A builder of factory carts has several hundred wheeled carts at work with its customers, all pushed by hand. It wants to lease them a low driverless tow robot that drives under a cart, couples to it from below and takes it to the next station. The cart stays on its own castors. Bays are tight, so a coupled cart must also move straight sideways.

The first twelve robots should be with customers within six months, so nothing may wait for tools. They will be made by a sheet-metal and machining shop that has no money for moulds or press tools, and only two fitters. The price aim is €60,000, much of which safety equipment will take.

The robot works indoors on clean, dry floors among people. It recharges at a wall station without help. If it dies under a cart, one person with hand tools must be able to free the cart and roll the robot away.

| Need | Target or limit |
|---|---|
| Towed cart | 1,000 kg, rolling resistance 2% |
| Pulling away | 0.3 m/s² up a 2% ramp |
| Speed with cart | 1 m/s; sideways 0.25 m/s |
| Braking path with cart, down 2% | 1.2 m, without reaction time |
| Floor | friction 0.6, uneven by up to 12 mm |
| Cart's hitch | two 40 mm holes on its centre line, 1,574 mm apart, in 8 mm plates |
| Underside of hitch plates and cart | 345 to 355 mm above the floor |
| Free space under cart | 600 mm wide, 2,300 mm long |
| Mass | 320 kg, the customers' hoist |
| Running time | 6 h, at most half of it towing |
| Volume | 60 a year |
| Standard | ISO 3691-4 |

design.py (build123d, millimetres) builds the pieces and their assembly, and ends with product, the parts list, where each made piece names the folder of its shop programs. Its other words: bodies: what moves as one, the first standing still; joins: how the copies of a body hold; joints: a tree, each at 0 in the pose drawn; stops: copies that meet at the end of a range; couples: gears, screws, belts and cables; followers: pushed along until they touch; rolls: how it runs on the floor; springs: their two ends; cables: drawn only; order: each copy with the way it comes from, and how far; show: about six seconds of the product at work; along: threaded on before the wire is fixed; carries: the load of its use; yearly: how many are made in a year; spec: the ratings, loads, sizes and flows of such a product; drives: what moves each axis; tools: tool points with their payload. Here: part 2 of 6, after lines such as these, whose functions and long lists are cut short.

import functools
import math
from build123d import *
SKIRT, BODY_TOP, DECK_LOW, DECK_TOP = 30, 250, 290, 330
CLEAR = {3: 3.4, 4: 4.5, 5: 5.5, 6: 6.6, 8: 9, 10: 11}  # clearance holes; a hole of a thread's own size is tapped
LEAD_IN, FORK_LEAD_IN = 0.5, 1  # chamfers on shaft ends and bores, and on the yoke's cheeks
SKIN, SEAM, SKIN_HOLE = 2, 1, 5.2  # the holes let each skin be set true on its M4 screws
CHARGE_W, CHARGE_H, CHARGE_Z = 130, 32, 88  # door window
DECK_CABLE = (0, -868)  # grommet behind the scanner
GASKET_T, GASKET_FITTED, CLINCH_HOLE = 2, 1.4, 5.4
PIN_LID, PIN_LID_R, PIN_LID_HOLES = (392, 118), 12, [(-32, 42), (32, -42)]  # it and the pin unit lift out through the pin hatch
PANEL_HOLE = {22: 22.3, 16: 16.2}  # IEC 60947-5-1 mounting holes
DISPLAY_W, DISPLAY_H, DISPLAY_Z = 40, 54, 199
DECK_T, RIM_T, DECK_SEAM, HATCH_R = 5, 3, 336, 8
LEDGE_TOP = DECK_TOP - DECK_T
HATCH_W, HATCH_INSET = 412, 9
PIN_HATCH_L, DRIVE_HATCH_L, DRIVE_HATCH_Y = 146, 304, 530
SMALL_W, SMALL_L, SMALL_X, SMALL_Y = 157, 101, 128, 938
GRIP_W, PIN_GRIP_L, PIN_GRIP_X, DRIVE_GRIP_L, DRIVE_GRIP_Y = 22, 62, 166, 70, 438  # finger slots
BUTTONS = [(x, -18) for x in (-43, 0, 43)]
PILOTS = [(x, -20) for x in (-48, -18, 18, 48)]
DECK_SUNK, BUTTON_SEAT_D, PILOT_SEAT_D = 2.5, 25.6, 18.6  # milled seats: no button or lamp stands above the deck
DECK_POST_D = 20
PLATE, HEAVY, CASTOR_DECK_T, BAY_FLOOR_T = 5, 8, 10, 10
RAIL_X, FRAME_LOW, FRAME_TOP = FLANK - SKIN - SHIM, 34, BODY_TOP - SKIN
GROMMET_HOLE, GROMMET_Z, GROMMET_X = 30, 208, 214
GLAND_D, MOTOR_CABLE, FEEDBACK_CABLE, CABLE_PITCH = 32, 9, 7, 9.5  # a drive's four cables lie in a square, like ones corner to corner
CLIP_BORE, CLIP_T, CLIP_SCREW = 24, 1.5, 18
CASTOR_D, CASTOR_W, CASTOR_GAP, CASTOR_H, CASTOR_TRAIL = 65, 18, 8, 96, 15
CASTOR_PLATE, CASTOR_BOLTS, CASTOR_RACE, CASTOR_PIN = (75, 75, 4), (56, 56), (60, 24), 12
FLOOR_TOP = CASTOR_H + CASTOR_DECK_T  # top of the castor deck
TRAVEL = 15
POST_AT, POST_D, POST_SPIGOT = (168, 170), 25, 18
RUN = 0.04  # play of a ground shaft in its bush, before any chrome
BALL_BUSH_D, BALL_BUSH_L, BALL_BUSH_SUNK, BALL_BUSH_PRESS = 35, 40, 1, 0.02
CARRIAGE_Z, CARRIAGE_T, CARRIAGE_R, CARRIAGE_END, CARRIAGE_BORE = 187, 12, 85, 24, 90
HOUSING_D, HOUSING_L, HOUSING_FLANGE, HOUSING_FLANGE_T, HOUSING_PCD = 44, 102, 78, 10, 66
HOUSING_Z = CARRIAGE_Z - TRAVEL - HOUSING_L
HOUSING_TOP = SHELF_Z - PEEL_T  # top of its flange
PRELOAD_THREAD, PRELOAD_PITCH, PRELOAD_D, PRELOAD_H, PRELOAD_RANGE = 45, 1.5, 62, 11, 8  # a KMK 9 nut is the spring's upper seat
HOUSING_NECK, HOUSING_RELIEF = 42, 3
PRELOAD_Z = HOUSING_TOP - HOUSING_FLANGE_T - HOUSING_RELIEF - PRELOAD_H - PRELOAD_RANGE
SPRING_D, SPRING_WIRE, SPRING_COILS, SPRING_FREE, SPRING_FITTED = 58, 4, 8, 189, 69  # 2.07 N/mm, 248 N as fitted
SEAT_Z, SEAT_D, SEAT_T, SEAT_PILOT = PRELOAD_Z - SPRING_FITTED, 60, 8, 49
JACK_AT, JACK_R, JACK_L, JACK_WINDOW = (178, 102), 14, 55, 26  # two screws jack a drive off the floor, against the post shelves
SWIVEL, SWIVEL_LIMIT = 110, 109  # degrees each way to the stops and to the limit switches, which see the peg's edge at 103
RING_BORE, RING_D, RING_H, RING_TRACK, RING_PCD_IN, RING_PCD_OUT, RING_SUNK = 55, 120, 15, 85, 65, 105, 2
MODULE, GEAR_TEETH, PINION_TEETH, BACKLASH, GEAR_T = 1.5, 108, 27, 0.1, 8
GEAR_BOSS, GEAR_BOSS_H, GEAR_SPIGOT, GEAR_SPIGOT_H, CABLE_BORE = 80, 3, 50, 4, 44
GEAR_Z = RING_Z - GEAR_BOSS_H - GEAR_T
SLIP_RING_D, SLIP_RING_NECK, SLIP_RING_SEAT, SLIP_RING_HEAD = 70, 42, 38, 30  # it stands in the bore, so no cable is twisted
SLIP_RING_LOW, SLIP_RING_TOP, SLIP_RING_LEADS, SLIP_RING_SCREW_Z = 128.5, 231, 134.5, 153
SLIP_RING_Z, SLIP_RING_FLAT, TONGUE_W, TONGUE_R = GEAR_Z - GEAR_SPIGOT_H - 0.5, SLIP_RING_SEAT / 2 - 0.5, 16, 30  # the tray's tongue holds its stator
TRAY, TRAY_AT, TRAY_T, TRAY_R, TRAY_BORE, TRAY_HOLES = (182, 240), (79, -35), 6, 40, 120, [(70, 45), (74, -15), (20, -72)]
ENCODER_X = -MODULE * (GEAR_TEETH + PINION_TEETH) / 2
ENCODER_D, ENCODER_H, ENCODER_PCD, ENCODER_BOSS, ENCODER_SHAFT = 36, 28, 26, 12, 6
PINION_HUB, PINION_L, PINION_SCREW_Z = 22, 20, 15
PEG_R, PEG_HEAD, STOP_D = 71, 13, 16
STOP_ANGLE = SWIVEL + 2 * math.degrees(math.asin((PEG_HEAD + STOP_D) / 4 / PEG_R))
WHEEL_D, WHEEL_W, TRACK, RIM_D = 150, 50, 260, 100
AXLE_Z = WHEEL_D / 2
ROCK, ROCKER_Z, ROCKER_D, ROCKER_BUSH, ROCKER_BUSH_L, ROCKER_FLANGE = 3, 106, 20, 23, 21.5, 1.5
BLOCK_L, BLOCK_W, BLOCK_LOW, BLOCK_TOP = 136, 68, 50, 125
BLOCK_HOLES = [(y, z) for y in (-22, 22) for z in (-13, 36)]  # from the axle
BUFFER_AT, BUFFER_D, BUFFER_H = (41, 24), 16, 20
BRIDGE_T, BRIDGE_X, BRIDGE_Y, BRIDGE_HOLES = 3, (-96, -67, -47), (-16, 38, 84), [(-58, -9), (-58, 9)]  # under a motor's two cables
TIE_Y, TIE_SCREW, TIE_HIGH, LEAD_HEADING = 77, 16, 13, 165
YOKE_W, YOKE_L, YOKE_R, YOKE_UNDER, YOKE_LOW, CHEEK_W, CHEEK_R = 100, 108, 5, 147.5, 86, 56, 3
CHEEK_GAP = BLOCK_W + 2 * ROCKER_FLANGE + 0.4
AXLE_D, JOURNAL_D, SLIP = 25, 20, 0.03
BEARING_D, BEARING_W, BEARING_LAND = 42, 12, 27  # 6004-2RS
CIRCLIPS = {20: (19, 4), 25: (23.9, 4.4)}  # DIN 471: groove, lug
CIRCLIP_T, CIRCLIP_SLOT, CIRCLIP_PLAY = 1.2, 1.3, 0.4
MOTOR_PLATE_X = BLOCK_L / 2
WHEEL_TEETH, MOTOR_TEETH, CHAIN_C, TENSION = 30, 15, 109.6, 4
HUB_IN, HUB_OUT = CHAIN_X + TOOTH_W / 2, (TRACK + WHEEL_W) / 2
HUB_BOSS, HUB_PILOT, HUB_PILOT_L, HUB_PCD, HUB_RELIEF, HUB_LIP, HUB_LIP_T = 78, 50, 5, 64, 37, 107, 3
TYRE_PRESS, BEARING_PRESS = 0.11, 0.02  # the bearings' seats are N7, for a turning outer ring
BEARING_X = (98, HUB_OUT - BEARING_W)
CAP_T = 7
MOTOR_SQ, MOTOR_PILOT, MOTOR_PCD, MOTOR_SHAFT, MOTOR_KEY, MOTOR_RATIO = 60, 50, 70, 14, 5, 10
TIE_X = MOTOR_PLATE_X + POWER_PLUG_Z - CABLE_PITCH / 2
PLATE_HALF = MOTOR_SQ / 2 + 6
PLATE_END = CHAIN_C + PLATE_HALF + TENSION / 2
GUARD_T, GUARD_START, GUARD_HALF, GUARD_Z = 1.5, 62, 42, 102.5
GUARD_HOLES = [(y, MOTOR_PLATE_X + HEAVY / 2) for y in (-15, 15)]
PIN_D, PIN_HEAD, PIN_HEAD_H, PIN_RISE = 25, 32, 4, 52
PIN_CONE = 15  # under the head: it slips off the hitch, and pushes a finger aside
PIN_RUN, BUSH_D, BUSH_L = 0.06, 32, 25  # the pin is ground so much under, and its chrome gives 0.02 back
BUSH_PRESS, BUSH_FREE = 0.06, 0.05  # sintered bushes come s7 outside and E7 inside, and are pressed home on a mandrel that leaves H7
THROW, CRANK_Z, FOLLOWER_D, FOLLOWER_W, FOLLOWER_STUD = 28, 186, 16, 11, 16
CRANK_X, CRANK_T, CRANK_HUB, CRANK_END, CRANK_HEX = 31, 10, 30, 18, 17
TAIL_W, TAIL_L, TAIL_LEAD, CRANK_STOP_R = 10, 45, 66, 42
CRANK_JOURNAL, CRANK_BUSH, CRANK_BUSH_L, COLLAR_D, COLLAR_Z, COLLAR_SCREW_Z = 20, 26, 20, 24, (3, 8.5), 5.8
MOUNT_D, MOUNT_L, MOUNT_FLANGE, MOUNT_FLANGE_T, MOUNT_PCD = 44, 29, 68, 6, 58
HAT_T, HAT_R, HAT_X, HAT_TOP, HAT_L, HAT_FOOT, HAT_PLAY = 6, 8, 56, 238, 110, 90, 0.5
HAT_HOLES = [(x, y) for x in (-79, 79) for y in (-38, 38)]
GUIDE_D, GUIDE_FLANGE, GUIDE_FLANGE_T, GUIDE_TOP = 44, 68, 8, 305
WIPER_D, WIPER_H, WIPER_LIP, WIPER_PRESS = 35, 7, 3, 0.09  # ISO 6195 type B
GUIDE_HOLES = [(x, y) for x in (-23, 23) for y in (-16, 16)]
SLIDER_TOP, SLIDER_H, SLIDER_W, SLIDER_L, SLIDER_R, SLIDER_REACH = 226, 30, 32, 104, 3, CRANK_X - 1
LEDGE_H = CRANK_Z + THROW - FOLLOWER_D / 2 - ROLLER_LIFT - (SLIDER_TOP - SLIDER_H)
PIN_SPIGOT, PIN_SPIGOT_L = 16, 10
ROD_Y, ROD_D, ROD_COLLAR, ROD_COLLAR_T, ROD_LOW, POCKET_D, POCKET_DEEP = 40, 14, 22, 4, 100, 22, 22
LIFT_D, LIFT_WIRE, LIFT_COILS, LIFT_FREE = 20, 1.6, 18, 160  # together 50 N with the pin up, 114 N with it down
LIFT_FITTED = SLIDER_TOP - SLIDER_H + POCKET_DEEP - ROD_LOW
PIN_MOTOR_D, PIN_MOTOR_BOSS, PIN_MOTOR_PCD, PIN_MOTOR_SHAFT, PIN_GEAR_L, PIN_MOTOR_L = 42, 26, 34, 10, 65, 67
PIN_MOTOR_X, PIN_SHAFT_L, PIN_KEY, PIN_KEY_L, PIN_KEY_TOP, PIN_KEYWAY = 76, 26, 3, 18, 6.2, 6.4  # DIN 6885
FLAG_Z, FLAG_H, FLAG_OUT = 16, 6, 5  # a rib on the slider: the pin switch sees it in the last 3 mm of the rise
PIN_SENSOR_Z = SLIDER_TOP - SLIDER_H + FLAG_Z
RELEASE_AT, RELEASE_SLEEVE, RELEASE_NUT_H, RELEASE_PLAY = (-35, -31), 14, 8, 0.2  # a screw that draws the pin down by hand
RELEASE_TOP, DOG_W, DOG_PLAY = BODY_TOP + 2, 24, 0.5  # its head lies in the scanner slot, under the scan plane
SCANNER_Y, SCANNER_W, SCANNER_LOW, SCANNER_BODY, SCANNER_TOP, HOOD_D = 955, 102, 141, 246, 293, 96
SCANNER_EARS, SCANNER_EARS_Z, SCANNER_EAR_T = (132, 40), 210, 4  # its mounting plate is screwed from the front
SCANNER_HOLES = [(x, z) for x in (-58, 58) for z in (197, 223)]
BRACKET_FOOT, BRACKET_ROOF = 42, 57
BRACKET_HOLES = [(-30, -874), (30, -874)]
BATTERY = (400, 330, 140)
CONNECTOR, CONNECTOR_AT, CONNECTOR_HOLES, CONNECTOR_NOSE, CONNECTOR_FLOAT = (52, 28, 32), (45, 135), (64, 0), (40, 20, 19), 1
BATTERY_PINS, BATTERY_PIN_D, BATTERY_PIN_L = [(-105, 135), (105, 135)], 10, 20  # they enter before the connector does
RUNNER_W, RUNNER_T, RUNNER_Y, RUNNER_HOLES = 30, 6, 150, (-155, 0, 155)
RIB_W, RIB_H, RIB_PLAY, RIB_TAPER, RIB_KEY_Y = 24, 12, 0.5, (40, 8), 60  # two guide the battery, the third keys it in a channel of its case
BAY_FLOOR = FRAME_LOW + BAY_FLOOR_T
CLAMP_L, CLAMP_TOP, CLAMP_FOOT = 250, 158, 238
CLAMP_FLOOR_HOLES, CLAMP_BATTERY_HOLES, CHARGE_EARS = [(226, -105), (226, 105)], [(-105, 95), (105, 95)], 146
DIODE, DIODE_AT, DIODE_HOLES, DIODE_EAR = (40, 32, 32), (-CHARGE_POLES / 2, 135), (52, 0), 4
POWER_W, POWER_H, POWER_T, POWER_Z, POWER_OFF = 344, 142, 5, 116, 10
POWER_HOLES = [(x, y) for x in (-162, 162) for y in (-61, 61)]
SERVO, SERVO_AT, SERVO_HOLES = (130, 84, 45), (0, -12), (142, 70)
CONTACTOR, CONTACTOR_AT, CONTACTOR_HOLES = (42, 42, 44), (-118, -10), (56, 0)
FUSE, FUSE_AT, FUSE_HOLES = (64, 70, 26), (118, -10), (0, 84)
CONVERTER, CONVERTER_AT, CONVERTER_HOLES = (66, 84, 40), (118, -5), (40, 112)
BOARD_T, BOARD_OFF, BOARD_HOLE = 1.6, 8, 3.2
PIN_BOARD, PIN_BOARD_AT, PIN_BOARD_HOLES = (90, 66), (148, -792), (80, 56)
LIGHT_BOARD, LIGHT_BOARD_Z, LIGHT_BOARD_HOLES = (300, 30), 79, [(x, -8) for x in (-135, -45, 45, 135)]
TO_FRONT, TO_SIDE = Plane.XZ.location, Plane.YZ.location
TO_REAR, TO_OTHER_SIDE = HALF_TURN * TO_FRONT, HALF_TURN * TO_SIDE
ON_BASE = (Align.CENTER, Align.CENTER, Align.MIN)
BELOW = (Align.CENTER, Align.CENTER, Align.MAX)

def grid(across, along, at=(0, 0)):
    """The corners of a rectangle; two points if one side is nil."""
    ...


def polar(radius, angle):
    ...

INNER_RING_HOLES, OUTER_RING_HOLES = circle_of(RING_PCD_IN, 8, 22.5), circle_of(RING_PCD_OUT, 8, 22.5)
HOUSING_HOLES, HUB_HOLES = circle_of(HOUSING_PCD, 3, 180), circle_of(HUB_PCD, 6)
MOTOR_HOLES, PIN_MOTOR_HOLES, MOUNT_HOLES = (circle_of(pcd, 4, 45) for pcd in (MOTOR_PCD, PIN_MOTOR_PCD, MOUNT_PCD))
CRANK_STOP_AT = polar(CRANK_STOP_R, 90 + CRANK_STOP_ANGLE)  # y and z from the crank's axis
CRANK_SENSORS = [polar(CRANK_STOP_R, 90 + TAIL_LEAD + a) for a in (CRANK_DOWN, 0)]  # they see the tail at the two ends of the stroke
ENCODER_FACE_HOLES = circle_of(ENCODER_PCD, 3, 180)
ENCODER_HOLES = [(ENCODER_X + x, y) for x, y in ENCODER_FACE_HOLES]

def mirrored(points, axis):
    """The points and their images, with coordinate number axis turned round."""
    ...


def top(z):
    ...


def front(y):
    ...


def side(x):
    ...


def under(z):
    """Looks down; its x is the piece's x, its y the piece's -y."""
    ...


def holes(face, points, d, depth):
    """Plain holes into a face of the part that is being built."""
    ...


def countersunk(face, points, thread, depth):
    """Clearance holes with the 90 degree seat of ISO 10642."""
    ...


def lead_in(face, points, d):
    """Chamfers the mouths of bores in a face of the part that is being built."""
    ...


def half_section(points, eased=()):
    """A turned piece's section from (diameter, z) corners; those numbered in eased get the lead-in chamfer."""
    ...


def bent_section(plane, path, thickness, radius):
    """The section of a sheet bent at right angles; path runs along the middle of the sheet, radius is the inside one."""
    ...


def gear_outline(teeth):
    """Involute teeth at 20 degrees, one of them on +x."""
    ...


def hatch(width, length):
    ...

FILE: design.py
def make_drive_hatch():
    with BuildPart() as plate:
        add(hatch(HATCH_W, DRIVE_HATCH_L))
        with BuildSketch():
            with Locations((0, DRIVE_HATCH_Y - DRIVE_GRIP_Y)):
                SlotOverall(DRIVE_GRIP_L, GRIP_W)
        extrude(amount=-DECK_T, mode=Mode.SUBTRACT)
    return plate.part


def make_blank_plate():
    return hatch(SMALL_W, SMALL_L)


def make_button_plate():
    with BuildPart() as plate:
        add(hatch(SMALL_W, SMALL_L))
        holes(Plane.XY, BUTTONS, PANEL_HOLE[22], DECK_T)
        holes(Plane.XY, BUTTONS, BUTTON_SEAT_D, DECK_SUNK)
    return plate.part


def make_lamp_plate():
    with BuildPart() as plate:
        add(hatch(SMALL_W, SMALL_L))
        holes(Plane.XY, PILOTS, PANEL_HOLE[16], DECK_T)
        holes(Plane.XY, PILOTS, PILOT_SEAT_D, DECK_SUNK)
    return plate.part


DECK_POST_H, DECK_POST_TAP = LEDGE_TOP - PLATE - FRAME_TOP, 20


def make_deck_post():
    with BuildPart() as post:
        revolve(half_section([(0, 0), (DECK_POST_D, 0), (DECK_POST_D, DECK_POST_H), (0, DECK_POST_H)], eased=(1, 2)))
        holes(top(DECK_POST_H), [(0, 0)], 6, DECK_POST_TAP)
        holes(under(0), [(0, 0)], 8, DECK_POST_TAP)
    return post.part


# ================================================================ Suspension and swivel

def make_carriage():
    ends = [POST_AT, (-POST_AT[0], -POST_AT[1])]
    way = math.degrees(math.atan2(POST_AT[1], POST_AT[0]))
    spread = math.degrees(math.acos((CARRIAGE_R - CARRIAGE_END) / math.hypot(*POST_AT)))
    face = top(CARRIAGE_T)
    with BuildPart() as carriage:
        with BuildSketch():
            Circle(CARRIAGE_R)
            for end, angle in zip(ends, (way, way + 180)):  # two arms, tangent to the middle and to their ends
                Polygon(polar(CARRIAGE_R, angle - spread), *[Vector(end) + polar(CARRIAGE_END, angle + s * spread) for s in (-1, 1)],
                        polar(CARRIAGE_R, angle + spread), align=None)
            with Locations(*ends):
                Circle(CARRIAGE_END)
            for s in (-1, 1):  # a lobe on each arm, for the jack screw
                SlotCenterPoint((s * (JACK_AT[0] + JACK_AT[1]) / 2, s * JACK_AT[1]), (s * JACK_AT[0], s * JACK_AT[1]), 2 * JACK_R)
            with Locations((ENCODER_X / 2, 0)):
                SlotCenterToCenter(-ENCODER_X, 2 * CARRIAGE_END)
            Circle(CARRIAGE_BORE / 2, mode=Mode.SUBTRACT)
        extrude(amount=CARRIAGE_T)
        holes(under(0), [(0, 0)], RING_D + SLIP, RING_SUNK)
        holes(face, OUTER_RING_HOLES, CLEAR[5], CARRIAGE_T)
        holes(face, TRAY_HOLES, 4, CARRIAGE_T)
        holes(face, [(s * JACK_AT[0], s * JACK_AT[1]) for s in (-1, 1)], 10, CARRIAGE_T)
        holes(face, ends, POST_SPIGOT, CARRIAGE_T)
        holes(face, [polar(PEG_R, s * a) for a in (SWIVEL_LIMIT, STOP_ANGLE) for s in (-1, 1)], 8, CARRIAGE_T)
        holes(face, [(ENCODER_X, 0)], ENCODER_BOSS, CARRIAGE_T)
        holes(face, ENCODER_HOLES, CLEAR[3], CARRIAGE_T)
        lead_in(under(0), [(0, 0)], RING_D + SLIP)
        lead_in(under(0), [(x, -y) for x, y in ends], POST_SPIGOT)
    return carriage.part


POST_L, POST_TAP = CARRIAGE_Z - SEAT_Z, 22


def make_guide_post():
    end = POST_L + CARRIAGE_T - 1
    with BuildPart() as post:
        revolve(half_section([(0, 0), (POST_D - RUN, 0), (POST_D - RUN, POST_L), (POST_SPIGOT - SLIP, POST_L), (POST_SPIGOT - SLIP, end), (0, end)],
                             eased=(1, 2, 4)))
        holes(top(end), [(0, 0)], 8, POST_TAP)
        holes(under(0), [(0, 0)], 10, POST_TAP)
    return post.part


HOUSING_THREAD = (PRELOAD_Z - PRELOAD_RANGE - HOUSING_Z, PRELOAD_Z + PRELOAD_H + PRELOAD_RANGE - HOUSING_Z)


def make_post_housing():
    """Both housings of a drive are set on a gauge with two posts: each on three peel washers, which are peeled until the gauge slides freely."""
    shoulder = HOUSING_TOP - HOUSING_Z
    flange, (start, end) = shoulder - HOUSING_FLANGE_T, HOUSING_THREAD
    with BuildPart() as housing:
        revolve(half_section([(BALL_BUSH_D, 0), (HOUSING_NECK, 0), (HOUSING_NECK, start - PRELOAD_PITCH), (PRELOAD_THREAD, start),
                              (PRELOAD_THREAD, end), (HOUSING_NECK, end), (HOUSING_NECK, flange), (HOUSING_FLANGE, flange),
                              (HOUSING_FLANGE, shoulder), (HOUSING_D, shoulder), (HOUSING_D, HOUSING_L), (BALL_BUSH_D, HOUSING_L)],
                             eased=(0, 1, 7, 8, 10, 11)))
        holes(top(shoulder), HOUSING_HOLES, 6, HOUSING_FLANGE_T)
    return housing.part


SEAT_PILOT_H = HOUSING_Z - TRAVEL - SEAT_Z


def make_spring_seat():
    """Its pilot centres the spring and is the upward stop. A jack closes the spring, round a mandrel, while its screw goes in."""
    bore = POST_D + 0.2
    with BuildPart() as seat:
        revolve(half_section([(CLEAR[10], -SEAT_T), (SEAT_D, -SEAT_T), (SEAT_D, 0), (SEAT_PILOT, 0), (SEAT_PILOT, SEAT_PILOT_H), (bore, SEAT_PILOT_H),
                              (bore, 0), (CLEAR[10], 0)], eased=(1, 2, 4, 5)))
    return seat.part


def tube(outside, bore, length):
    with BuildPart() as ring:
        Cylinder(outside / 2, length, align=ON_BASE)
        Cylinder(bore / 2, length, align=ON_BASE, mode=Mode.SUBTRACT)
    return ring.part


def make_suspension_spring():
    return tube(SPRING_D, SPRING_D - 2 * SPRING_WIRE, SPRING_FITTED)


def make_swivel_gear():
    boss, lower, upper = GEAR_T + GEAR_BOSS_H, GEAR_SPIGOT - SLIP, RING_BORE - SLIP
    with BuildPart() as gear:
        extrude(gear_outline(GEAR_TEETH), GEAR_T, dir=(0, 0, 1))
        holes(top(GEAR_T), [(0, 0)], CABLE_BORE, GEAR_T)
        revolve(half_section([(CABLE_BORE, -GEAR_SPIGOT_H), (lower, -GEAR_SPIGOT_H), (lower, 0), (GEAR_BOSS, 0), (GEAR_BOSS, boss), (upper, boss),
                              (upper, boss + GEAR_SPIGOT_H), (CABLE_BORE, boss + GEAR_SPIGOT_H)], eased=(0, 1, 6, 7)))
        holes(top(boss), INNER_RING_HOLES, CLEAR[5], boss)
        holes(top(GEAR_T), [(PEG_R, 0)], 8, GEAR_T)
    return gear.part


def make_cable_tray():
    """The cables' loop lies over it, clear of gear and wheels. Its tongue keeps the slip ring's stator from turning."""
    with BuildPart() as plate:
        with BuildSketch() as outline:
            with Locations(TRAY_AT):
                RectangleRounded(*TRAY, TRAY_R)
            Circle(TRAY_BORE / 2, mode=Mode.SUBTRACT)
            fillet(outline.vertices().sort_by_distance((0, 0))[:2], TRAY_T / 2)
            with Locations((TONGUE_R, 0)):
                RectangleRounded(TRAY_BORE / 2, TONGUE_W, 2, align=(Align.MIN, Align.CENTER))
        extrude(amount=TRAY_T)
        countersunk(top(TRAY_T), TRAY_HOLES, 4, TRAY_T)
    return plate.part


def make_encoder_pinion():
    with BuildPart() as pinion:
        extrude(gear_outline(PINION_TEETH), GEAR_T, dir=(0, 0, 1))
        Cylinder(PINION_HUB / 2, PINION_L, align=ON_BASE)
        holes(top(PINION_L), [(0, 0)], ENCODER_SHAFT, PINION_L)
        lead_in(top(PINION_L), [(0, 0)], ENCODER_SHAFT)
        holes(side(PINION_HUB / 2), [(0, PINION_SCREW_Z)], 3, PINION_HUB / 2)
    return pinion.part


# ================================================================ Rocker and wheels

YOKE_RELIEF = 18  # ahead of the thread for the slip ring's set screw


def make_yoke():
    """About the rocker pin."""
    high, web, low = GEAR_Z - ROCKER_Z, YOKE_UNDER - ROCKER_Z, YOKE_LOW - ROCKER_Z
    cheek = (YOKE_L - CHEEK_GAP) / 2
    with BuildPart() as yoke:
        with BuildSketch(top(web)):
            RectangleRounded(YOKE_W, YOKE_L, YOKE_R)
        extrude(amount=high - web)
        with BuildSketch(top(low)):
            with GridLocations(0, CHEEK_GAP + cheek, 1, 2):
                RectangleRounded(CHEEK_W, cheek, CHEEK_R)
        extrude(amount=web - low)
        chamfer(yoke.edges().group_by(Axis.Z)[0], FORK_LEAD_IN)
        holes(top(high), [(0, 0)], GEAR_SPIGOT, GEAR_Z - SLIP_RING_Z)
        holes(top(high), [(0, 0)], SLIP_RING_SEAT, high - web)
        holes(side(YOKE_W / 2), [(0, SLIP_RING_SCREW_Z - ROCKER_Z)], 5, YOKE_W / 2)
        holes(side(YOKE_W / 2), [(0, SLIP_RING_SCREW_Z - ROCKER_Z)], CLEAR[5], YOKE_RELIEF)
        lead_in(top(high), [(0, 0)], GEAR_SPIGOT)
        holes(top(high), INNER_RING_HOLES, CLEAR[5], high - web)
        holes(front(YOKE_L / 2), [(0, 0)], ROCKER_D, YOKE_L)
        lead_in(front(YOKE_L / 2), [(0, 0)], ROCKER_D)
        holes(under(low), [(0, (CHEEK_GAP + cheek) / 2)], 6, -low)
    return yoke.part


ROCKER_HEAD, ROCKER_HEAD_H, ROCKER_CLIP, ROCKER_L = 25, 4, YOKE_L + CIRCLIP_PLAY, YOKE_L + 5


def make_rocker_pin():
    d, groove = ROCKER_D - RUN, CIRCLIPS[ROCKER_D][0]
    with BuildPart() as pin:
        revolve(half_section([(0, ROCKER_HEAD_H), (ROCKER_HEAD, ROCKER_HEAD_H), (ROCKER_HEAD, 0), (d, 0), (d, -ROCKER_CLIP), (groove, -ROCKER_CLIP),
                              (groove, -ROCKER_CLIP - CIRCLIP_SLOT),
                              (d, -ROCKER_CLIP - CIRCLIP_SLOT), (d, -ROCKER_L), (0, -ROCKER_L)], eased=(1, 8)))
    return pin.part


BLOCK_TAP, BUFFER_TAP, BRIDGE_TAP = 20, 12, 9


def make_axle_block():
    """About the axle."""
    low, high = BLOCK_LOW - AXLE_Z, BLOCK_TOP - AXLE_Z
    with BuildPart() as block:
        with Locations((0, 0, low)):
            Box(BLOCK_L, BLOCK_W, high - low, align=ON_BASE)
        holes(side(BLOCK_L / 2), [(0, 0)], AXLE_D, BLOCK_L)
        holes(front(BLOCK_W / 2), [(0, ROCKER_Z - AXLE_Z)], ROCKER_BUSH, BLOCK_W)
        chamfer([e for e in block.edges().filter_by(GeomType.CIRCLE) if e.radius > 10], LEAD_IN)
        for end in (side(BLOCK_L / 2), Plane(TO_OTHER_SIDE).offset(BLOCK_L / 2)):
            holes(end, BLOCK_HOLES, 8, BLOCK_TAP)
        holes(top(high), [BUFFER_AT, (-BUFFER_AT[0], -BUFFER_AT[1])], 6, BUFFER_TAP)
        holes(top(high), mirrored(BRIDGE_HOLES, 0), 4, BRIDGE_TAP)
        holes(under(low), [(0, 0)], 8, -low)
    return block.part


AXLE_END, AXLE_TAP, AXLE_CLIP = HUB_OUT - 0.5, 20, MOTOR_PLATE_X + HEAVY + CIRCLIP_PLAY


def make_axle():
    d, groove = AXLE_D - SLIP, CIRCLIPS[AXLE_D][0]
    half = [(d, AXLE_CLIP), (groove, AXLE_CLIP), (groove, AXLE_CLIP + CIRCLIP_SLOT), (d, AXLE_CLIP + CIRCLIP_SLOT), (d, BEARING_X[0]),
            (JOURNAL_D, BEARING_X[0]), (JOURNAL_D, AXLE_END), (0, AXLE_END)]
    with BuildPart() as axle:
        revolve(half_section([(d, -z) for d, z in reversed(half)] + half, eased=(1, 3, 12, 14)))
        holes(top(AXLE_END), [(0, 0)], 8, AXLE_TAP)
        holes(under(-AXLE_END), [(0, 0)], 8, AXLE_TAP)
    return axle.part


GUARD_TAP = 10


def make_motor_plate():
    """About the axle; the gearbox slides in its slots to tension the chain."""
    low, high, wide, end = BLOCK_LOW - AXLE_Z, BLOCK_TOP - AXLE_Z, PLATE_HALF, PLATE_END
    with BuildPart() as plate:
        with BuildSketch() as outline:
            Polygon((-BLOCK_W / 2, low), (BLOCK_W / 2, low), (CHAIN_C - wide, -wide), (end, -wide), (end, wide), (CHAIN_C - wide, wide),
                    (BLOCK_W / 2, high), (-BLOCK_W / 2, high), align=None)
            fillet(outline.vertices(), 6)
            Circle(AXLE_D / 2 + 0.25, mode=Mode.SUBTRACT)
            with Locations((CHAIN_C, 0)):
                SlotCenterToCenter(TENSION, MOTOR_PILOT + 0.6, mode=Mode.SUBTRACT)
                with Locations(*MOTOR_HOLES):
                    SlotCenterToCenter(TENSION, 6, mode=Mode.SUBTRACT)
        extrude(amount=HEAVY)
        countersunk(top(HEAVY), BLOCK_HOLES, 8, HEAVY)
        holes(side(end), [(y, z - MOTOR_PLATE_X) for y, z in GUARD_HOLES], 4, GUARD_TAP)
    return plate.part


def make_chain_guard():
    """About the middle of the axle; it covers all of the chain that the tyre doesn't."""
    face, lip, wall, inner, bend = GUARD_Z + GUARD_T / 2, GUARD_HALF + GUARD_T / 2, PLATE_END + GUARD_T / 2, MOTOR_PLATE_X + HEAVY, 2 * GUARD_T
    with BuildPart() as guard:
        extrude(bent_section(side(GUARD_START), [(-lip, inner), (-lip, face), (lip, face), (lip, inner)], GUARD_T, GUARD_T),
                PLATE_END - bend - GUARD_START, dir=(1, 0, 0))
        extrude(bent_section(Plane.XZ, [(GUARD_START, face), (wall, face), (wall, MOTOR_PLATE_X - 2)], GUARD_T, GUARD_T), GUARD_HALF - bend,
                both=True)
        holes(side(PLATE_END + GUARD_T), GUARD_HOLES, SKIN_HOLE, GUARD_T)
    return guard.part


def make_cable_bridge():
    """It carries the tie out beside the motor, and shields the cables from the other wheel's chain."""
    (outer, step, inner), (start, widens, end) = BRIDGE_X, BRIDGE_Y
    with BuildPart() as bridge:
        with BuildSketch() as outline:
            Polygon((step, start), (inner, start), (inner, end), (outer, end), (outer, widens), (step, widens), align=None)
            fillet(outline.vertices(), 4)
        extrude(amount=BRIDGE_T)
        holes(top(BRIDGE_T), BRIDGE_HOLES, CLEAR[4], BRIDGE_T)
        holes(top(BRIDGE_T), [(TIE_X + TIE_SCREW, TIE_Y)], 4, BRIDGE_T)
    return bridge.part


HUB_TAP = 16


def make_wheel_hub():
    """z is measured from the middle of the axle."""
    start, rim, between = HUB_IN - HUB_PILOT_L, HUB_OUT - WHEEL_W, BEARING_X[0] + BEARING_W
    pilot, tyre, seat = HUB_PILOT - SLIP, RIM_D + TYRE_PRESS, BEARING_D - BEARING_PRESS
    with BuildPart() as hub:
        revolve(half_section([(seat, start), (pilot, start), (pilot, HUB_IN), (HUB_BOSS, HUB_IN), (HUB_BOSS, rim - HUB_LIP_T),
                              (HUB_LIP, rim - HUB_LIP_T), (HUB_LIP, rim), (tyre, rim),
                              (tyre, HUB_OUT), (seat, HUB_OUT), (seat, BEARING_X[1]), (HUB_RELIEF, BEARING_X[1]), (HUB_RELIEF, between),
                              (seat, between)], eased=(0, 1, 3, 5, 8, 9)))
        holes(under(HUB_IN), HUB_HOLES, 6, HUB_TAP)
    return hub.part


SPACER_L = BEARING_X[1] - BEARING_X[0] - BEARING_W


def make_bearing_spacer():
    with BuildPart() as spacer:
        revolve(half_section([(JOURNAL_D + 0.2, 0), (BEARING_LAND - 1, 0), (BEARING_LAND - 1, SPACER_L), (JOURNAL_D + 0.2, SPACER_L)], eased=(0, 3)))
    return spacer.part


def make_axle_cap():
    with BuildPart() as cap:
        revolve(half_section([(0, 0), (BEARING_LAND, 0), (BEARING_LAND, CAP_T), (0, CAP_T)], eased=(1, 2)))
        countersunk(top(CAP_T), [(0, 0)], 8, CAP_T)
    return cap.part


# ================================================================ Tow pins

RELEASE_HOLE = 8.2


def make_pin_frame():
    leg, foot, crown = HAT_X - HAT_T / 2, FLOOR_TOP + HAT_T / 2, HAT_TOP - HAT_T / 2
    with BuildPart() as frame:
        extrude(bent_section(Plane.XZ, [(-HAT_FOOT, foot), (-leg, foot), (-leg, crown), (leg, crown), (leg, foot), (HAT_FOOT, foot)], HAT_T, HAT_R),
                HAT_L / 2, both=True)
        holes(top(FLOOR_TOP + HAT_T), HAT_HOLES, CLEAR[8], HAT_T)
        holes(top(HAT_TOP), [(0, 0)], GUIDE_D + HAT_PLAY, HAT_T)
        holes(top(HAT_TOP), GUIDE_HOLES + grid(0, 2 * ROD_Y), CLEAR[6], HAT_T)
        holes(top(HAT_TOP), [RELEASE_AT], RELEASE_HOLE, HAT_T)
        holes(top(HAT_TOP), PIN_LID_HOLES, 5, HAT_T)
        holes(side(HAT_X), [(0, CRANK_Z)], MOUNT_D + HAT_PLAY, HAT_T)
        holes(side(HAT_X), [(y, CRANK_Z + z) for y, z in MOUNT_HOLES], 5, HAT_T)
        holes(side(HAT_X), [(y, CRANK_Z + z) for y, z in (CRANK_STOP_AT, *CRANK_SENSORS)], 8, HAT_T)
        holes(side(HAT_T - HAT_X), [(0, PIN_SENSOR_Z)], 8, HAT_T)
    return frame.part


def make_pin_guide():
    low, high = SLIDER_TOP - HAT_TOP, GUIDE_TOP - HAT_TOP
    with BuildPart() as guide:
        revolve(half_section([(BUSH_D, low), (GUIDE_D, low), (GUIDE_D, 0), (GUIDE_FLANGE, 0), (GUIDE_FLANGE, GUIDE_FLANGE_T),
                              (GUIDE_D, GUIDE_FLANGE_T), (GUIDE_D, high), (WIPER_D, high), (WIPER_D, high - WIPER_H), (BUSH_D, high - WIPER_H)],
                             eased=(0, 1, 3, 4, 6, 7, 9)))
        holes(top(GUIDE_FLANGE_T), GUIDE_HOLES, 6, GUIDE_FLANGE_T)
    return guide.part


PIN_L, PIN_TAP = DECK_TOP + PIN_RISE - SLIDER_TOP, 20


def make_tow_pin():
    d, spigot = PIN_D - PIN_RUN, PIN_SPIGOT - SLIP
    with BuildPart() as pin:
        revolve(half_section([(0, -PIN_SPIGOT_L), (spigot, -PIN_SPIGOT_L), (spigot, 0), (d, 0), (d, PIN_L - PIN_HEAD_H - PIN_CONE),
                              (PIN_HEAD, PIN_L - PIN_HEAD_H), (PIN_HEAD, PIN_L), (0, PIN_L)], eased=(1, 3, 6)))
        holes(under(-PIN_SPIGOT_L), [(0, 0)], 8, PIN_TAP)
    return pin.part


SLIDER_BORE, SLIDER_BORE_DEEP, ROD_HOLE = 15, 9, ROD_D + 0.5


def make_slider():
    with BuildPart() as slider:
        with BuildSketch():
            with Locations((SLIDER_REACH, 0)):
                RectangleRounded(FLAG_OUT + SLIDER_W / 2 + SLIDER_REACH, SLIDER_L, SLIDER_R, align=(Align.MAX, Align.CENTER))
        extrude(amount=SLIDER_H)
        with Locations(*[(-SLIDER_W / 2, 0, FLAG_Z + s * (FLAG_H + SLIDER_H) / 2) for s in (-1, 1)]):  # leaves the switch's rib
            Box(2 * FLAG_OUT, 2 * SLIDER_L, SLIDER_H, align=(Align.MAX, Align.CENTER, Align.CENTER), mode=Mode.SUBTRACT)
        with Locations((SLIDER_W / 2, 0, LEDGE_H)):  # the crank's roller runs on this ledge
            Box(SLIDER_REACH, SLIDER_L, SLIDER_H, align=(Align.MIN, Align.CENTER, Align.MIN), mode=Mode.SUBTRACT)
        holes(top(SLIDER_H), [(0, 0)], PIN_SPIGOT, PIN_SPIGOT_L + 1)
        lead_in(top(SLIDER_H), [(0, 0)], PIN_SPIGOT)
        holes(top(SLIDER_H), [(0, 0)], CLEAR[8], SLIDER_H)
        holes(top(SLIDER_H), grid(0, 2 * ROD_Y), ROD_HOLE, SLIDER_H)
        holes(under(0), [(0, 0)], SLIDER_BORE, SLIDER_BORE_DEEP)
        holes(under(0), grid(0, 2 * ROD_Y), POCKET_D, POCKET_DEEP)
    return slider.part


def crank_blank():
    """The throw lies along +y; the tail runs ahead of it."""
    lean = math.degrees(math.asin((CRANK_HUB - CRANK_END) / 2 / THROW))
    hub, end = polar(CRANK_HUB / 2, lean), Vector(0, THROW) + polar(CRANK_END / 2, lean)
    with BuildPart() as crank:
        with BuildSketch():
            Circle(CRANK_HUB / 2)
            with Locations((0, THROW)):
                Circle(CRANK_END / 2)
            Polygon(hub, end, (-end.X, end.Y), (-hub[0], hub[1]), align=None)
            RectangleRounded(TAIL_L, TAIL_W, 2, 90 - TAIL_LEAD, align=(Align.MIN, Align.CENTER))
        extrude(amount=CRANK_T)
        holes(top(CRANK_T), [(0, 0)], CRANK_HEX, CRANK_T)
        holes(top(CRANK_T), [(0, THROW)], 6, CRANK_T)  # reamed, for the follower's stud
    return crank.part


def make_crank():
    """The hexagon carries the torque; the set screw only keeps the crank on its shaft."""
    with BuildPart() as crank:
        add(crank_blank())
        hexagon_socket(CRANK_T, CRANK_HEX, CRANK_T)
        holes(front(CRANK_HUB / 2), [(0, CRANK_T / 2)], 5, CRANK_HUB / 2)
    return crank.part


MOUNT_SEAT, CRANK_SEAT, CRANK_FLAT = PIN_MOTOR_X - HAT_X, PIN_MOTOR_X - CRANK_X - CRANK_T, (CRANK_HEX - RUN) / 2


def make_crank_housing():
    """z is measured from the gear motor's face. Its bush takes the crank's side load off the gearhead, which bears 120 N at most."""
    pilot, chamber, flange, bush = PIN_MOTOR_BOSS + 0.05, COLLAR_D + 1, MOUNT_SEAT - MOUNT_FLANGE_T, MOUNT_L - CRANK_BUSH_L
    with BuildPart() as housing:
        revolve(half_section([(pilot, 0), (MOUNT_D, 0), (MOUNT_D, flange), (MOUNT_FLANGE, flange), (MOUNT_FLANGE, MOUNT_SEAT), (MOUNT_D, MOUNT_SEAT),
                              (MOUNT_D, MOUNT_L),
                              (CRANK_BUSH, MOUNT_L), (CRANK_BUSH, bush), (chamber, bush), (chamber, 3), (pilot, 3)], eased=(0, 1, 3, 4, 6, 7)))
        holes(top(MOUNT_L), PIN_MOTOR_HOLES, CLEAR[4], MOUNT_L)
        holes(top(MOUNT_SEAT), MOUNT_HOLES, CLEAR[5], MOUNT_FLANGE_T)
    return housing.part


def crank_shaft_blank():
    (start, collar), journal, end = COLLAR_Z, CRANK_JOURNAL - RUN, CRANK_SEAT + CRANK_T
    with BuildPart() as shaft:
        revolve(half_section([(PIN_MOTOR_SHAFT, start), (COLLAR_D, start), (COLLAR_D, collar), (journal, collar), (journal, end),
                              (PIN_MOTOR_SHAFT, end)], eased=(0, 1, 4)))
    return shaft.part


def make_crank_shaft():
    """z is measured from the gear motor's face. The key carries the torque; a set screw on the key holds the shaft endways."""
    with BuildPart() as shaft:
        add(crank_shaft_blank())
        with BuildSketch(top(CRANK_SEAT)):
            Circle(COLLAR_D / 2)
            RegularPolygon(CRANK_FLAT, 6, major_radius=False, mode=Mode.SUBTRACT)
        extrude(amount=CRANK_T, mode=Mode.SUBTRACT)
        Box(PIN_KEYWAY, PIN_KEY, CRANK_SEAT + CRANK_T, align=(Align.MIN, Align.CENTER, Align.MIN), mode=Mode.SUBTRACT)
        holes(side(COLLAR_D / 2), [(0, COLLAR_SCREW_Z)], 3, COLLAR_D / 2)
    return shaft.part


ROD_L, ROD_TAP = HAT_TOP - HAT_T - ROD_LOW, 16


def make_spring_rod():
    with BuildPart() as rod:
        revolve(half_section([(0, -ROD_COLLAR_T), (ROD_COLLAR, -ROD_COLLAR_T), (ROD_COLLAR, 0), (ROD_D, 0), (ROD_D, ROD_L), (0, ROD_L)],
                             eased=(1, 4)))
        holes(top(ROD_L), [(0, 0)], 6, ROD_TAP)
    return rod.part


def make_release_dog():
    """About its screw. Its back runs on the frame's leg, which keeps it from turning; its nose presses on the slider's rib."""
    back, nose = HAT_T - HAT_X + DOG_PLAY - RELEASE_AT[0], -SLIDER_W / 2 - DOG_PLAY - RELEASE_AT[0]
    with BuildPart() as dog:
        with BuildSketch():
            with Locations((back, 0)):
                RectangleRounded(nose - back, DOG_W, 2, align=(Align.MIN, Align.CENTER))
        extrude(amount=HEAVY)
        holes(top(HEAVY), [(0, 0)], 8, HEAVY)
    return dog.part


def make_lift_spring():
    return tube(LIFT_D, LIFT_D - 2 * LIFT_WIRE, LIFT_FITTED)


# ================================================================ Brackets and boards

SCANNER_BACK = SCANNER_Y - SCANNER_W / 2


def make_scanner_bracket():
    """Its roof fills the end cover's slot behind the scanner."""
    upright, foot, roof = PLATE / 2 - SCANNER_BACK, FLOOR_TOP + PLATE / 2, BODY_TOP - PLATE / 2
    with BuildPart() as bracket:
        extrude(bent_section(Plane.YZ, [(BRACKET_ROOF - SCANNER_BACK, roof), (upright, roof), (upright, foot), (BRACKET_FOOT - SCANNER_BACK, foot)],
                             PLATE, PLATE), SCANNER_W / 2 - 3, both=True)
        with BuildSketch(front(SCANNER_BACK)):
            with Locations((0, SCANNER_EARS_Z)):
                RectangleRounded(*SCANNER_EARS, 4)
        extrude(amount=-PLATE)
        holes(front(SCANNER_BACK), SCANNER_HOLES, 5, PLATE)
        holes(front(SCANNER_BACK), [(0, DISPLAY_Z)], 26, PLATE)
        holes(top(FLOOR_TOP + PLATE), BRACKET_HOLES, CLEAR[6], PLATE)
        holes(top(BODY_TOP), BRACKET_HOLES, 12, PLATE)  # screw and driver pass here
        holes(top(BODY_TOP), [DECK_CABLE], GROMMET_HOLE, PLATE)
    return bracket.part

def make_battery_clamp():
    """The one at -x stays in the robot, with the pins and the main connector. The one at +x is screwed to the pack and comes out with it."""
    upright, foot, face = (BATTERY[0] + PLATE) / 2, BAY_FLOOR + PLATE / 2, side(BATTERY[0] / 2 + PLATE)
    with BuildPart() as clamp:
        extrude(bent_section(Plane.XZ, [(upright, CLAMP_TOP), (upright, foot), (CLAMP_FOOT, foot)], PLATE, PLATE), CLAMP_L / 2, both=True)
        holes(face, grid(CHARGE_EARS, 0, (0, CHARGE_Z)) + grid(*DIODE_HOLES, DIODE_AT) + grid(*CONNECTOR_HOLES, CONNECTOR_AT), 4, PLATE)
        holes(face, BATTERY_PINS, 6, PLATE)
        with BuildSketch(face):
            with Locations(CONNECTOR_AT):
                RectangleRounded(CONNECTOR_NOSE[0] + 3 * CONNECTOR_FLOAT, CONNECTOR_NOSE[1] + 3 * CONNECTOR_FLOAT, 2)
        extrude(amount=-PLATE, mode=Mode.SUBTRACT)
        for plane, points, thread, heading in ((face, CLAMP_BATTERY_HOLES, 6, 90), (top(BAY_FLOOR + PLATE), CLAMP_FLOOR_HOLES, 5, 0)):
            with BuildSketch(plane):  # the slots take up the battery's tolerance
                with Locations(*points):
                    SlotCenterToCenter(3, CLEAR[thread], heading)
            extrude(amount=-PLATE, mode=Mode.SUBTRACT)
    return clamp.part


def make_battery_runner():
    with BuildPart() as runner:
        with BuildSketch():
            RectangleRounded(BATTERY[0], RUNNER_W, 5)
        extrude(amount=RUNNER_T)
        countersunk(top(RUNNER_T), [(x, 0) for x in RUNNER_HOLES], 4, RUNNER_T)
    return runner.part


def make_battery_guide():
    """Tapered at both ends, so that it fits either way round."""
    (long, wide), end, edge = RIB_TAPER, BATTERY[0] / 2, RIB_W / 2
    half = [(end - long, -edge), (end, wide - edge), (end, edge - wide), (end - long, edge)]
    with BuildPart() as guide:
        with BuildSketch():
            Polygon(*half, *[(-x, -y) for x, y in half], align=None)
        extrude(amount=RIB_H)
        countersunk(top(RIB_H), [(x, 0) for x in RUNNER_HOLES], 4, RIB_H)
    return guide.part


def make_power_plate():
    """It spreads the drive's heat. One pattern for both plates: the front one carries the fuses, the rear one the converter."""
    with BuildPart() as plate:
        with BuildSketch():
            RectangleRounded(POWER_W, POWER_H, 5)
        extrude(amount=-POWER_T)
        holes(Plane.XY, POWER_HOLES, CLEAR[5], POWER_T)
        holes(Plane.XY, grid(*SERVO_HOLES, SERVO_AT) + grid(*CONTACTOR_HOLES, CONTACTOR_AT) + grid(*FUSE_HOLES, FUSE_AT)
              + grid(*CONVERTER_HOLES, CONVERTER_AT), 4, POWER_T)
    return plate.part


def bare_board(size, points):
    with BuildPart() as board:
        Box(*size, BOARD_T, align=ON_BASE)
        holes(top(BOARD_T), points, BOARD_HOLE, BOARD_T)
    return board.part


def make_pin_board():
    return bare_board(PIN_BOARD, grid(*PIN_BOARD_HOLES))


def make_light_board():
    return bare_board(LIGHT_BOARD, LIGHT_BOARD_HOLES)


# ================================================================ Standard parts

CAP_HEAD = {3: 5.5, 4: 7, 5: 8.5, 6: 10, 8: 13, 10: 16}
KEY = {3: 2.5, 4: 3, 5: 4, 6: 5, 8: 6, 10: 8}


def hexagon_socket(z, across, depth):
    with BuildSketch(top(z)) as socket:
        RegularPolygon(across / 2, 6, major_radius=False)
    extrude(socket.sketch, -depth, mode=Mode.SUBTRACT)


@functools.cache
def cap_screw(d, length):
    """ISO 4762"""
    with BuildPart() as screw:
        Cylinder(CAP_HEAD[d] / 2, d, align=ON_BASE)
        chamfer(screw.edges().group_by(Axis.Z)[-1], d / 10)
        Cylinder(d / 2, length, align=BELOW)
        hexagon_socket(d, KEY[d], 0.55 * d)
    return screw.part


@functools.cache
def button_screw(d, length):
    """ISO 7380"""
    with BuildPart() as screw:
        with BuildSketch(Plane.XZ):
            with BuildLine():
                Polyline((0.4 * d, 0.55 * d), (0, 0.55 * d), (0, -length), (d / 2, -length), (d / 2, 0), (0.95 * d, 0), (0.95 * d, 0.08 * d))
                RadiusArc((0.95 * d, 0.08 * d), (0.4 * d, 0.55 * d), -d)
            make_face()
        revolve()
        hexagon_socket(0.55 * d, 0.6 * d, 0.35 * d)
    return screw.part


@functools.cache
def flush_screw(d, length):
    """ISO 10642"""
    with BuildPart() as screw:
        revolve(half_section([(0, 0), (2.24 * d, 0), (d, -0.62 * d), (d, -length), (0, -length)]))
        hexagon_socket(0, 0.6 * d, 0.4 * d)
    return screw.part


@functools.cache
def set_screw(d, length):
    """ISO 4026"""
    with BuildPart() as screw:
        Cylinder(d / 2, length, align=BELOW)
        chamfer(screw.edges().group_by(Axis.Z)[0], 0.12 * d)
        hexagon_socket(0, d / 2, 0.4 * d)
    return screw.part


@functools.cache
def hexagon_bolt(d, length):
    """ISO 4017"""
    with BuildPart() as bolt:
        with BuildSketch():
            RegularPolygon(0.8 * d, 6, major_radius=False)
        extrude(amount=0.7 * d)
        Cylinder(d / 2, length, align=BELOW)
    return bolt.part


@functools.cache
def hexagon(across, high, thread, stud=0):
    """A nut or, with a stud below, a standoff."""
    with BuildPart() as nut:
        with BuildSketch():
            RegularPolygon(across / 2, 6, major_radius=False)
        extrude(amount=high)
        holes(top(high), [(0, 0)], thread, high - 2 if stud else high)
        if stud:
            Cylinder(thread / 2, stud, align=BELOW)
    return nut.part


@functools.cache
def circlip(shaft):
    """DIN 471"""
    groove, lug = CIRCLIPS[shaft]
    with BuildPart() as ring:
        with BuildSketch():
            with Locations((0, 0.5)):
                Circle(groove / 2 + 2.3)
            with Locations((-4, -groove / 2 - lug / 2 + 0.6), (4, -groove / 2 - lug / 2 + 0.6)):
                RectangleRounded(4, lug + 1, 1)
                Circle(1, mode=Mode.SUBTRACT)
            Circle(groove / 2, mode=Mode.SUBTRACT)
            Rectangle(4, shaft, align=(Align.CENTER, Align.MAX), mode=Mode.SUBTRACT)
        extrude(amount=CIRCLIP_T)
    return ring.part


@functools.cache
def grommet(hole=GROMMET_HOLE, panel=PLATE):
    """The panel lies from z = 0 down."""
    lip, bore, flange = 2, hole - 6, hole + 3
    with BuildPart() as ring:
        revolve(half_section([(bore, lip), (flange, lip), (flange, 0), (hole, 0), (hole, -panel), (flange, -panel), (flange, -panel - lip),
                              (bore, -panel - lip)]))
    return ring.part


CLINCH_H, CLINCH_SHANK = 2, 1.4


def make_clinch_nut():
    """The sheet lies from z = 0 down."""
    shank = CLINCH_HOLE + 0.04
    with BuildPart() as nut:
        revolve(half_section([(4, -CLINCH_SHANK), (shank, -CLINCH_SHANK), (shank, 0), (7.9, 0), (7.9, CLINCH_H), (4, CLINCH_H)]))
    return nut.part


def make_preload_nut():
    """Its locking screw is left out"""
    with BuildPart() as nut:
        add(tube(PRELOAD_D, PRELOAD_THREAD, PRELOAD_H))
        with PolarLocations(PRELOAD_D / 2, 4):  # for a hook spanner
            Box(5, 6, PRELOAD_H, align=ON_BASE, mode=Mode.SUBTRACT)
    return nut.part


GLAND_L, GLAND_HEX, GLAND_NUT_H = 14, 36, 5


def make_motor_gland():
    """It splits, so that the plugs needn't pass; its insert grips each cable."""
    with BuildPart() as gland:
        with BuildSketch():
            RegularPolygon(GLAND_HEX / 2, 6, major_radius=False)
        extrude(amount=18)
        Cylinder(GLAND_D / 2, GLAND_L, align=BELOW)
        for x, y in grid(CABLE_PITCH, CABLE_PITCH):
            holes(top(18), [(x, y)], (MOTOR_CABLE if x == y else FEEDBACK_CABLE) + 0.2, 18 + GLAND_L)
    return gland.part


def make_harness_clip():
    """The cables run along x; its tab lies on z = 0, with the screw at the origin."""
    with BuildPart() as clip:
        with BuildSketch(Plane.YZ):
            with Locations((CLIP_SCREW, 0)):
                Rectangle(CLIP_SCREW + 6, CLIP_T, align=(Align.MAX, Align.MIN))
            with Locations((CLIP_SCREW, CLIP_BORE / 2 + CLIP_T)):
                Circle(CLIP_BORE / 2 + CLIP_T)
                Circle(CLIP_BORE / 2, mode=Mode.SUBTRACT)
        extrude(amount=6, both=True)
        holes(top(CLIP_T), [(0, 0)], CLEAR[4], CLIP_T)
    return clip.part


TIE_FOOT = 3


def make_cable_tie():
    """A saddle with its tie drawn shut; the cables run along x."""
    room = MOTOR_CABLE + 0.4
    with BuildPart() as tie:
        with BuildSketch(Plane.YZ):
            Rectangle(CABLE_PITCH + room, TIE_HIGH - room / 2, align=(Align.CENTER, Align.MIN))
            Rectangle(TIE_SCREW + 5, TIE_FOOT, align=Align.MIN)
        extrude(amount=5, both=True)
        with BuildSketch(Plane.YZ):
            with Locations((0, TIE_HIGH)):
                SlotCenterToCenter(CABLE_PITCH, room + 2.4)
                SlotCenterToCenter(CABLE_PITCH, room, mode=Mode.SUBTRACT)
        extrude(amount=2.4, both=True)
        holes(top(TIE_FOOT), [(0, TIE_SCREW)], CLEAR[4], TIE_FOOT)
    return tie.part


def make_rocker_bush():
    outside = ROCKER_BUSH + BUSH_PRESS
    with BuildPart() as bush:
        revolve(half_section([(ROCKER_D, ROCKER_FLANGE), (30, ROCKER_FLANGE), (30, 0), (outside, 0), (outside, ROCKER_FLANGE - ROCKER_BUSH_L),
                              (ROCKER_D, ROCKER_FLANGE - ROCKER_BUSH_L)]))
    return bush.part


def make_wiper():
    """Its steel case is pressed onto the shoulder of its seat; case and lip are drawn as one"""
    outside, lip = WIPER_D + WIPER_PRESS, PIN_D - 1.3  # the pin squeezes the section by 11%
    with BuildPart() as wiper:
        revolve(half_section([(PIN_D + 2, 0), (outside, 0), (outside, WIPER_H), (PIN_D + 5, WIPER_H), (PIN_D + 1, WIPER_H + WIPER_LIP),
                              (lip, WIPER_H + WIPER_LIP), (lip, WIPER_H + WIPER_LIP - 1), (PIN_D + 2, WIPER_H - 1)]))
    return wiper.part


def studded(d, high, thread, stud, edge):
    """A buffer or stop on a threaded stud."""
    with BuildPart() as part:
        Cylinder(d / 2, high, align=ON_BASE)
        chamfer(part.edges().group_by(Axis.Z)[-1], edge)
        Cylinder(thread / 2, stud, align=BELOW)
    return part.part


def make_follower_stud():
    with BuildPart() as stud:
        revolve(half_section([(0, -FOLLOWER_STUD), (6, -FOLLOWER_STUD), (6, 0), (11, 0), (11, 1.4), (8, 1.4), (8, FOLLOWER_W - 0.4),
                              (11, FOLLOWER_W - 0.4), (11, FOLLOWER_W + 1), (0, FOLLOWER_W + 1)]))
        hexagon_socket(FOLLOWER_W + 1, 3, 3)
    return stud.part


def make_follower_roller():
    with BuildPart() as roller:
        revolve(half_section([(8.06, 1.5), (11.2, 1.5), (11.2, 1), (FOLLOWER_D, 1), (FOLLOWER_D, FOLLOWER_W + 1), (11.2, FOLLOWER_W + 1),
                              (11.2, FOLLOWER_W - 0.5), (8.06, FOLLOWER_W - 0.5)]))
    return roller.part


def proximity_switch(length):
    """M8 x 1, its sensing face on z = 0."""
    with BuildPart() as switch:
        Cylinder(4, length - 4, align=ON_BASE)
        Cylinder(3, length, align=ON_BASE)
    return switch.part



CASTOR_AXLE = Pos(0, CASTOR_TRAIL, CASTOR_D / 2 - CASTOR_H) * TO_SIDE
CASTOR_CROWN = -CASTOR_PLATE[2] - CASTOR_RACE[1]


def make_castor_plate():
    """With the outer race of its head; the balls are drawn as one ridge."""
    race, bore, middle = CASTOR_RACE[0], CASTOR_RACE[0] - 16, CASTOR_CROWN + CASTOR_RACE[1] / 2
    with BuildPart() as plate:
        with BuildSketch():
            RectangleRounded(*CASTOR_PLATE[:2], 8)
        extrude(amount=-CASTOR_PLATE[2])
        holes(Plane.XY, grid(*CASTOR_BOLTS), CLEAR[8], CASTOR_PLATE[2])
        revolve(half_section([(bore, -CASTOR_PLATE[2]), (race, -CASTOR_PLATE[2]), (race, CASTOR_CROWN + 1), (bore, CASTOR_CROWN + 1),
                              (bore, middle - 4), (bore + 8, middle), (bore, middle + 4)]))
    return plate.part


def make_castor_fork():
    """A blade between the two wheels carries their axle."""
    stem, middle, axle = CASTOR_RACE[0] - 16.2, CASTOR_CROWN + CASTOR_RACE[1] / 2, CASTOR_D / 2 - CASTOR_H
    with BuildPart() as fork:
        revolve(half_section([(0, CASTOR_CROWN), (stem, CASTOR_CROWN), (stem, middle - 4), (stem + 8, middle), (stem, middle + 4),
                              (stem, -CASTOR_PLATE[2] - 1), (0, -CASTOR_PLATE[2] - 1)]))
        with BuildSketch(Plane.YZ):
            Polygon((-20, CASTOR_CROWN), (CASTOR_TRAIL - 14, axle - 14), (CASTOR_TRAIL + 14, axle - 14), (CASTOR_TRAIL + 14, axle), (20, CASTOR_CROWN),
                    align=None)
        extrude(amount=CASTOR_GAP / 2 - 0.2, both=True)
        with Locations(CASTOR_AXLE):
            Cylinder(CASTOR_PIN / 2, CASTOR_GAP + 2 * CASTOR_W)
            with Locations(*[(0, 0, s * (CASTOR_GAP / 2 + CASTOR_W - 1.4)) for s in (-1, 1)]):
                Cylinder(CASTOR_PIN / 2 + 3, 2.8)
    return fork.part


def make_castor_wheel():
    """z runs out along the axle, from the middle of the blade."""
    inner, outer = CASTOR_GAP / 2, CASTOR_GAP / 2 + CASTOR_W
    with BuildPart() as wheel:
        with Locations((0, 0, inner)):
            Cylinder(CASTOR_D / 2, CASTOR_W, align=ON_BASE)
        fillet(wheel.edges().filter_by(GeomType.CIRCLE), 3)
        holes(top(outer), [(0, 0)], 0.7 * CASTOR_D, 3)
        holes(top(outer), [(0, 0)], CASTOR_PIN + 0.1, CASTOR_W)
    return wheel.part


def make_outer_ring():
    lip, vee, middle = RING_TRACK + 0.5, 4.2, RING_H / 2
    with BuildPart() as ring:
        revolve(half_section([(lip, 0), (RING_D, 0), (RING_D, RING_H), (lip, RING_H), (lip, middle + vee), (lip + 2 * vee, middle),
                              (lip, middle - vee)], eased=(1, 2)))
        holes(top(RING_H), OUTER_RING_HOLES, 5, RING_H)
    return ring.part


def make_inner_ring():
    """The crossed rollers are drawn as one ridge."""
    lip, vee, middle = RING_TRACK - 0.5, 4.2, RING_H / 2
    with BuildPart() as ring:
        revolve(half_section([(RING_BORE, 0), (lip, 0), (lip, middle - vee), (RING_TRACK, middle - vee), (RING_TRACK + 2 * vee, middle),
                              (RING_TRACK, middle + vee), (lip, middle + vee), (lip, RING_H), (RING_BORE, RING_H)], eased=(0, 8)))
        holes(top(RING_H), INNER_RING_HOLES, 5, RING_H)
    return ring.part


def make_encoder_case():
    with BuildPart() as case:
        Cylinder(ENCODER_D / 2, ENCODER_H, align=ON_BASE)
        chamfer(case.edges().group_by(Axis.Z)[-1], 1.5)
        Cylinder(ENCODER_BOSS / 2 - 0.02, 4, align=BELOW)
        holes(under(-4), [(0, 0)], ENCODER_SHAFT + 0.1, 16)
        holes(under(0), ENCODER_FACE_HOLES, 3, 6)
    return case.part


SLIP_RING_SHAFT, SLIP_RING_COLLAR, SLIP_RING_DRUM, SLIP_RING_DRUM_Z = 20, 2, 34, 172
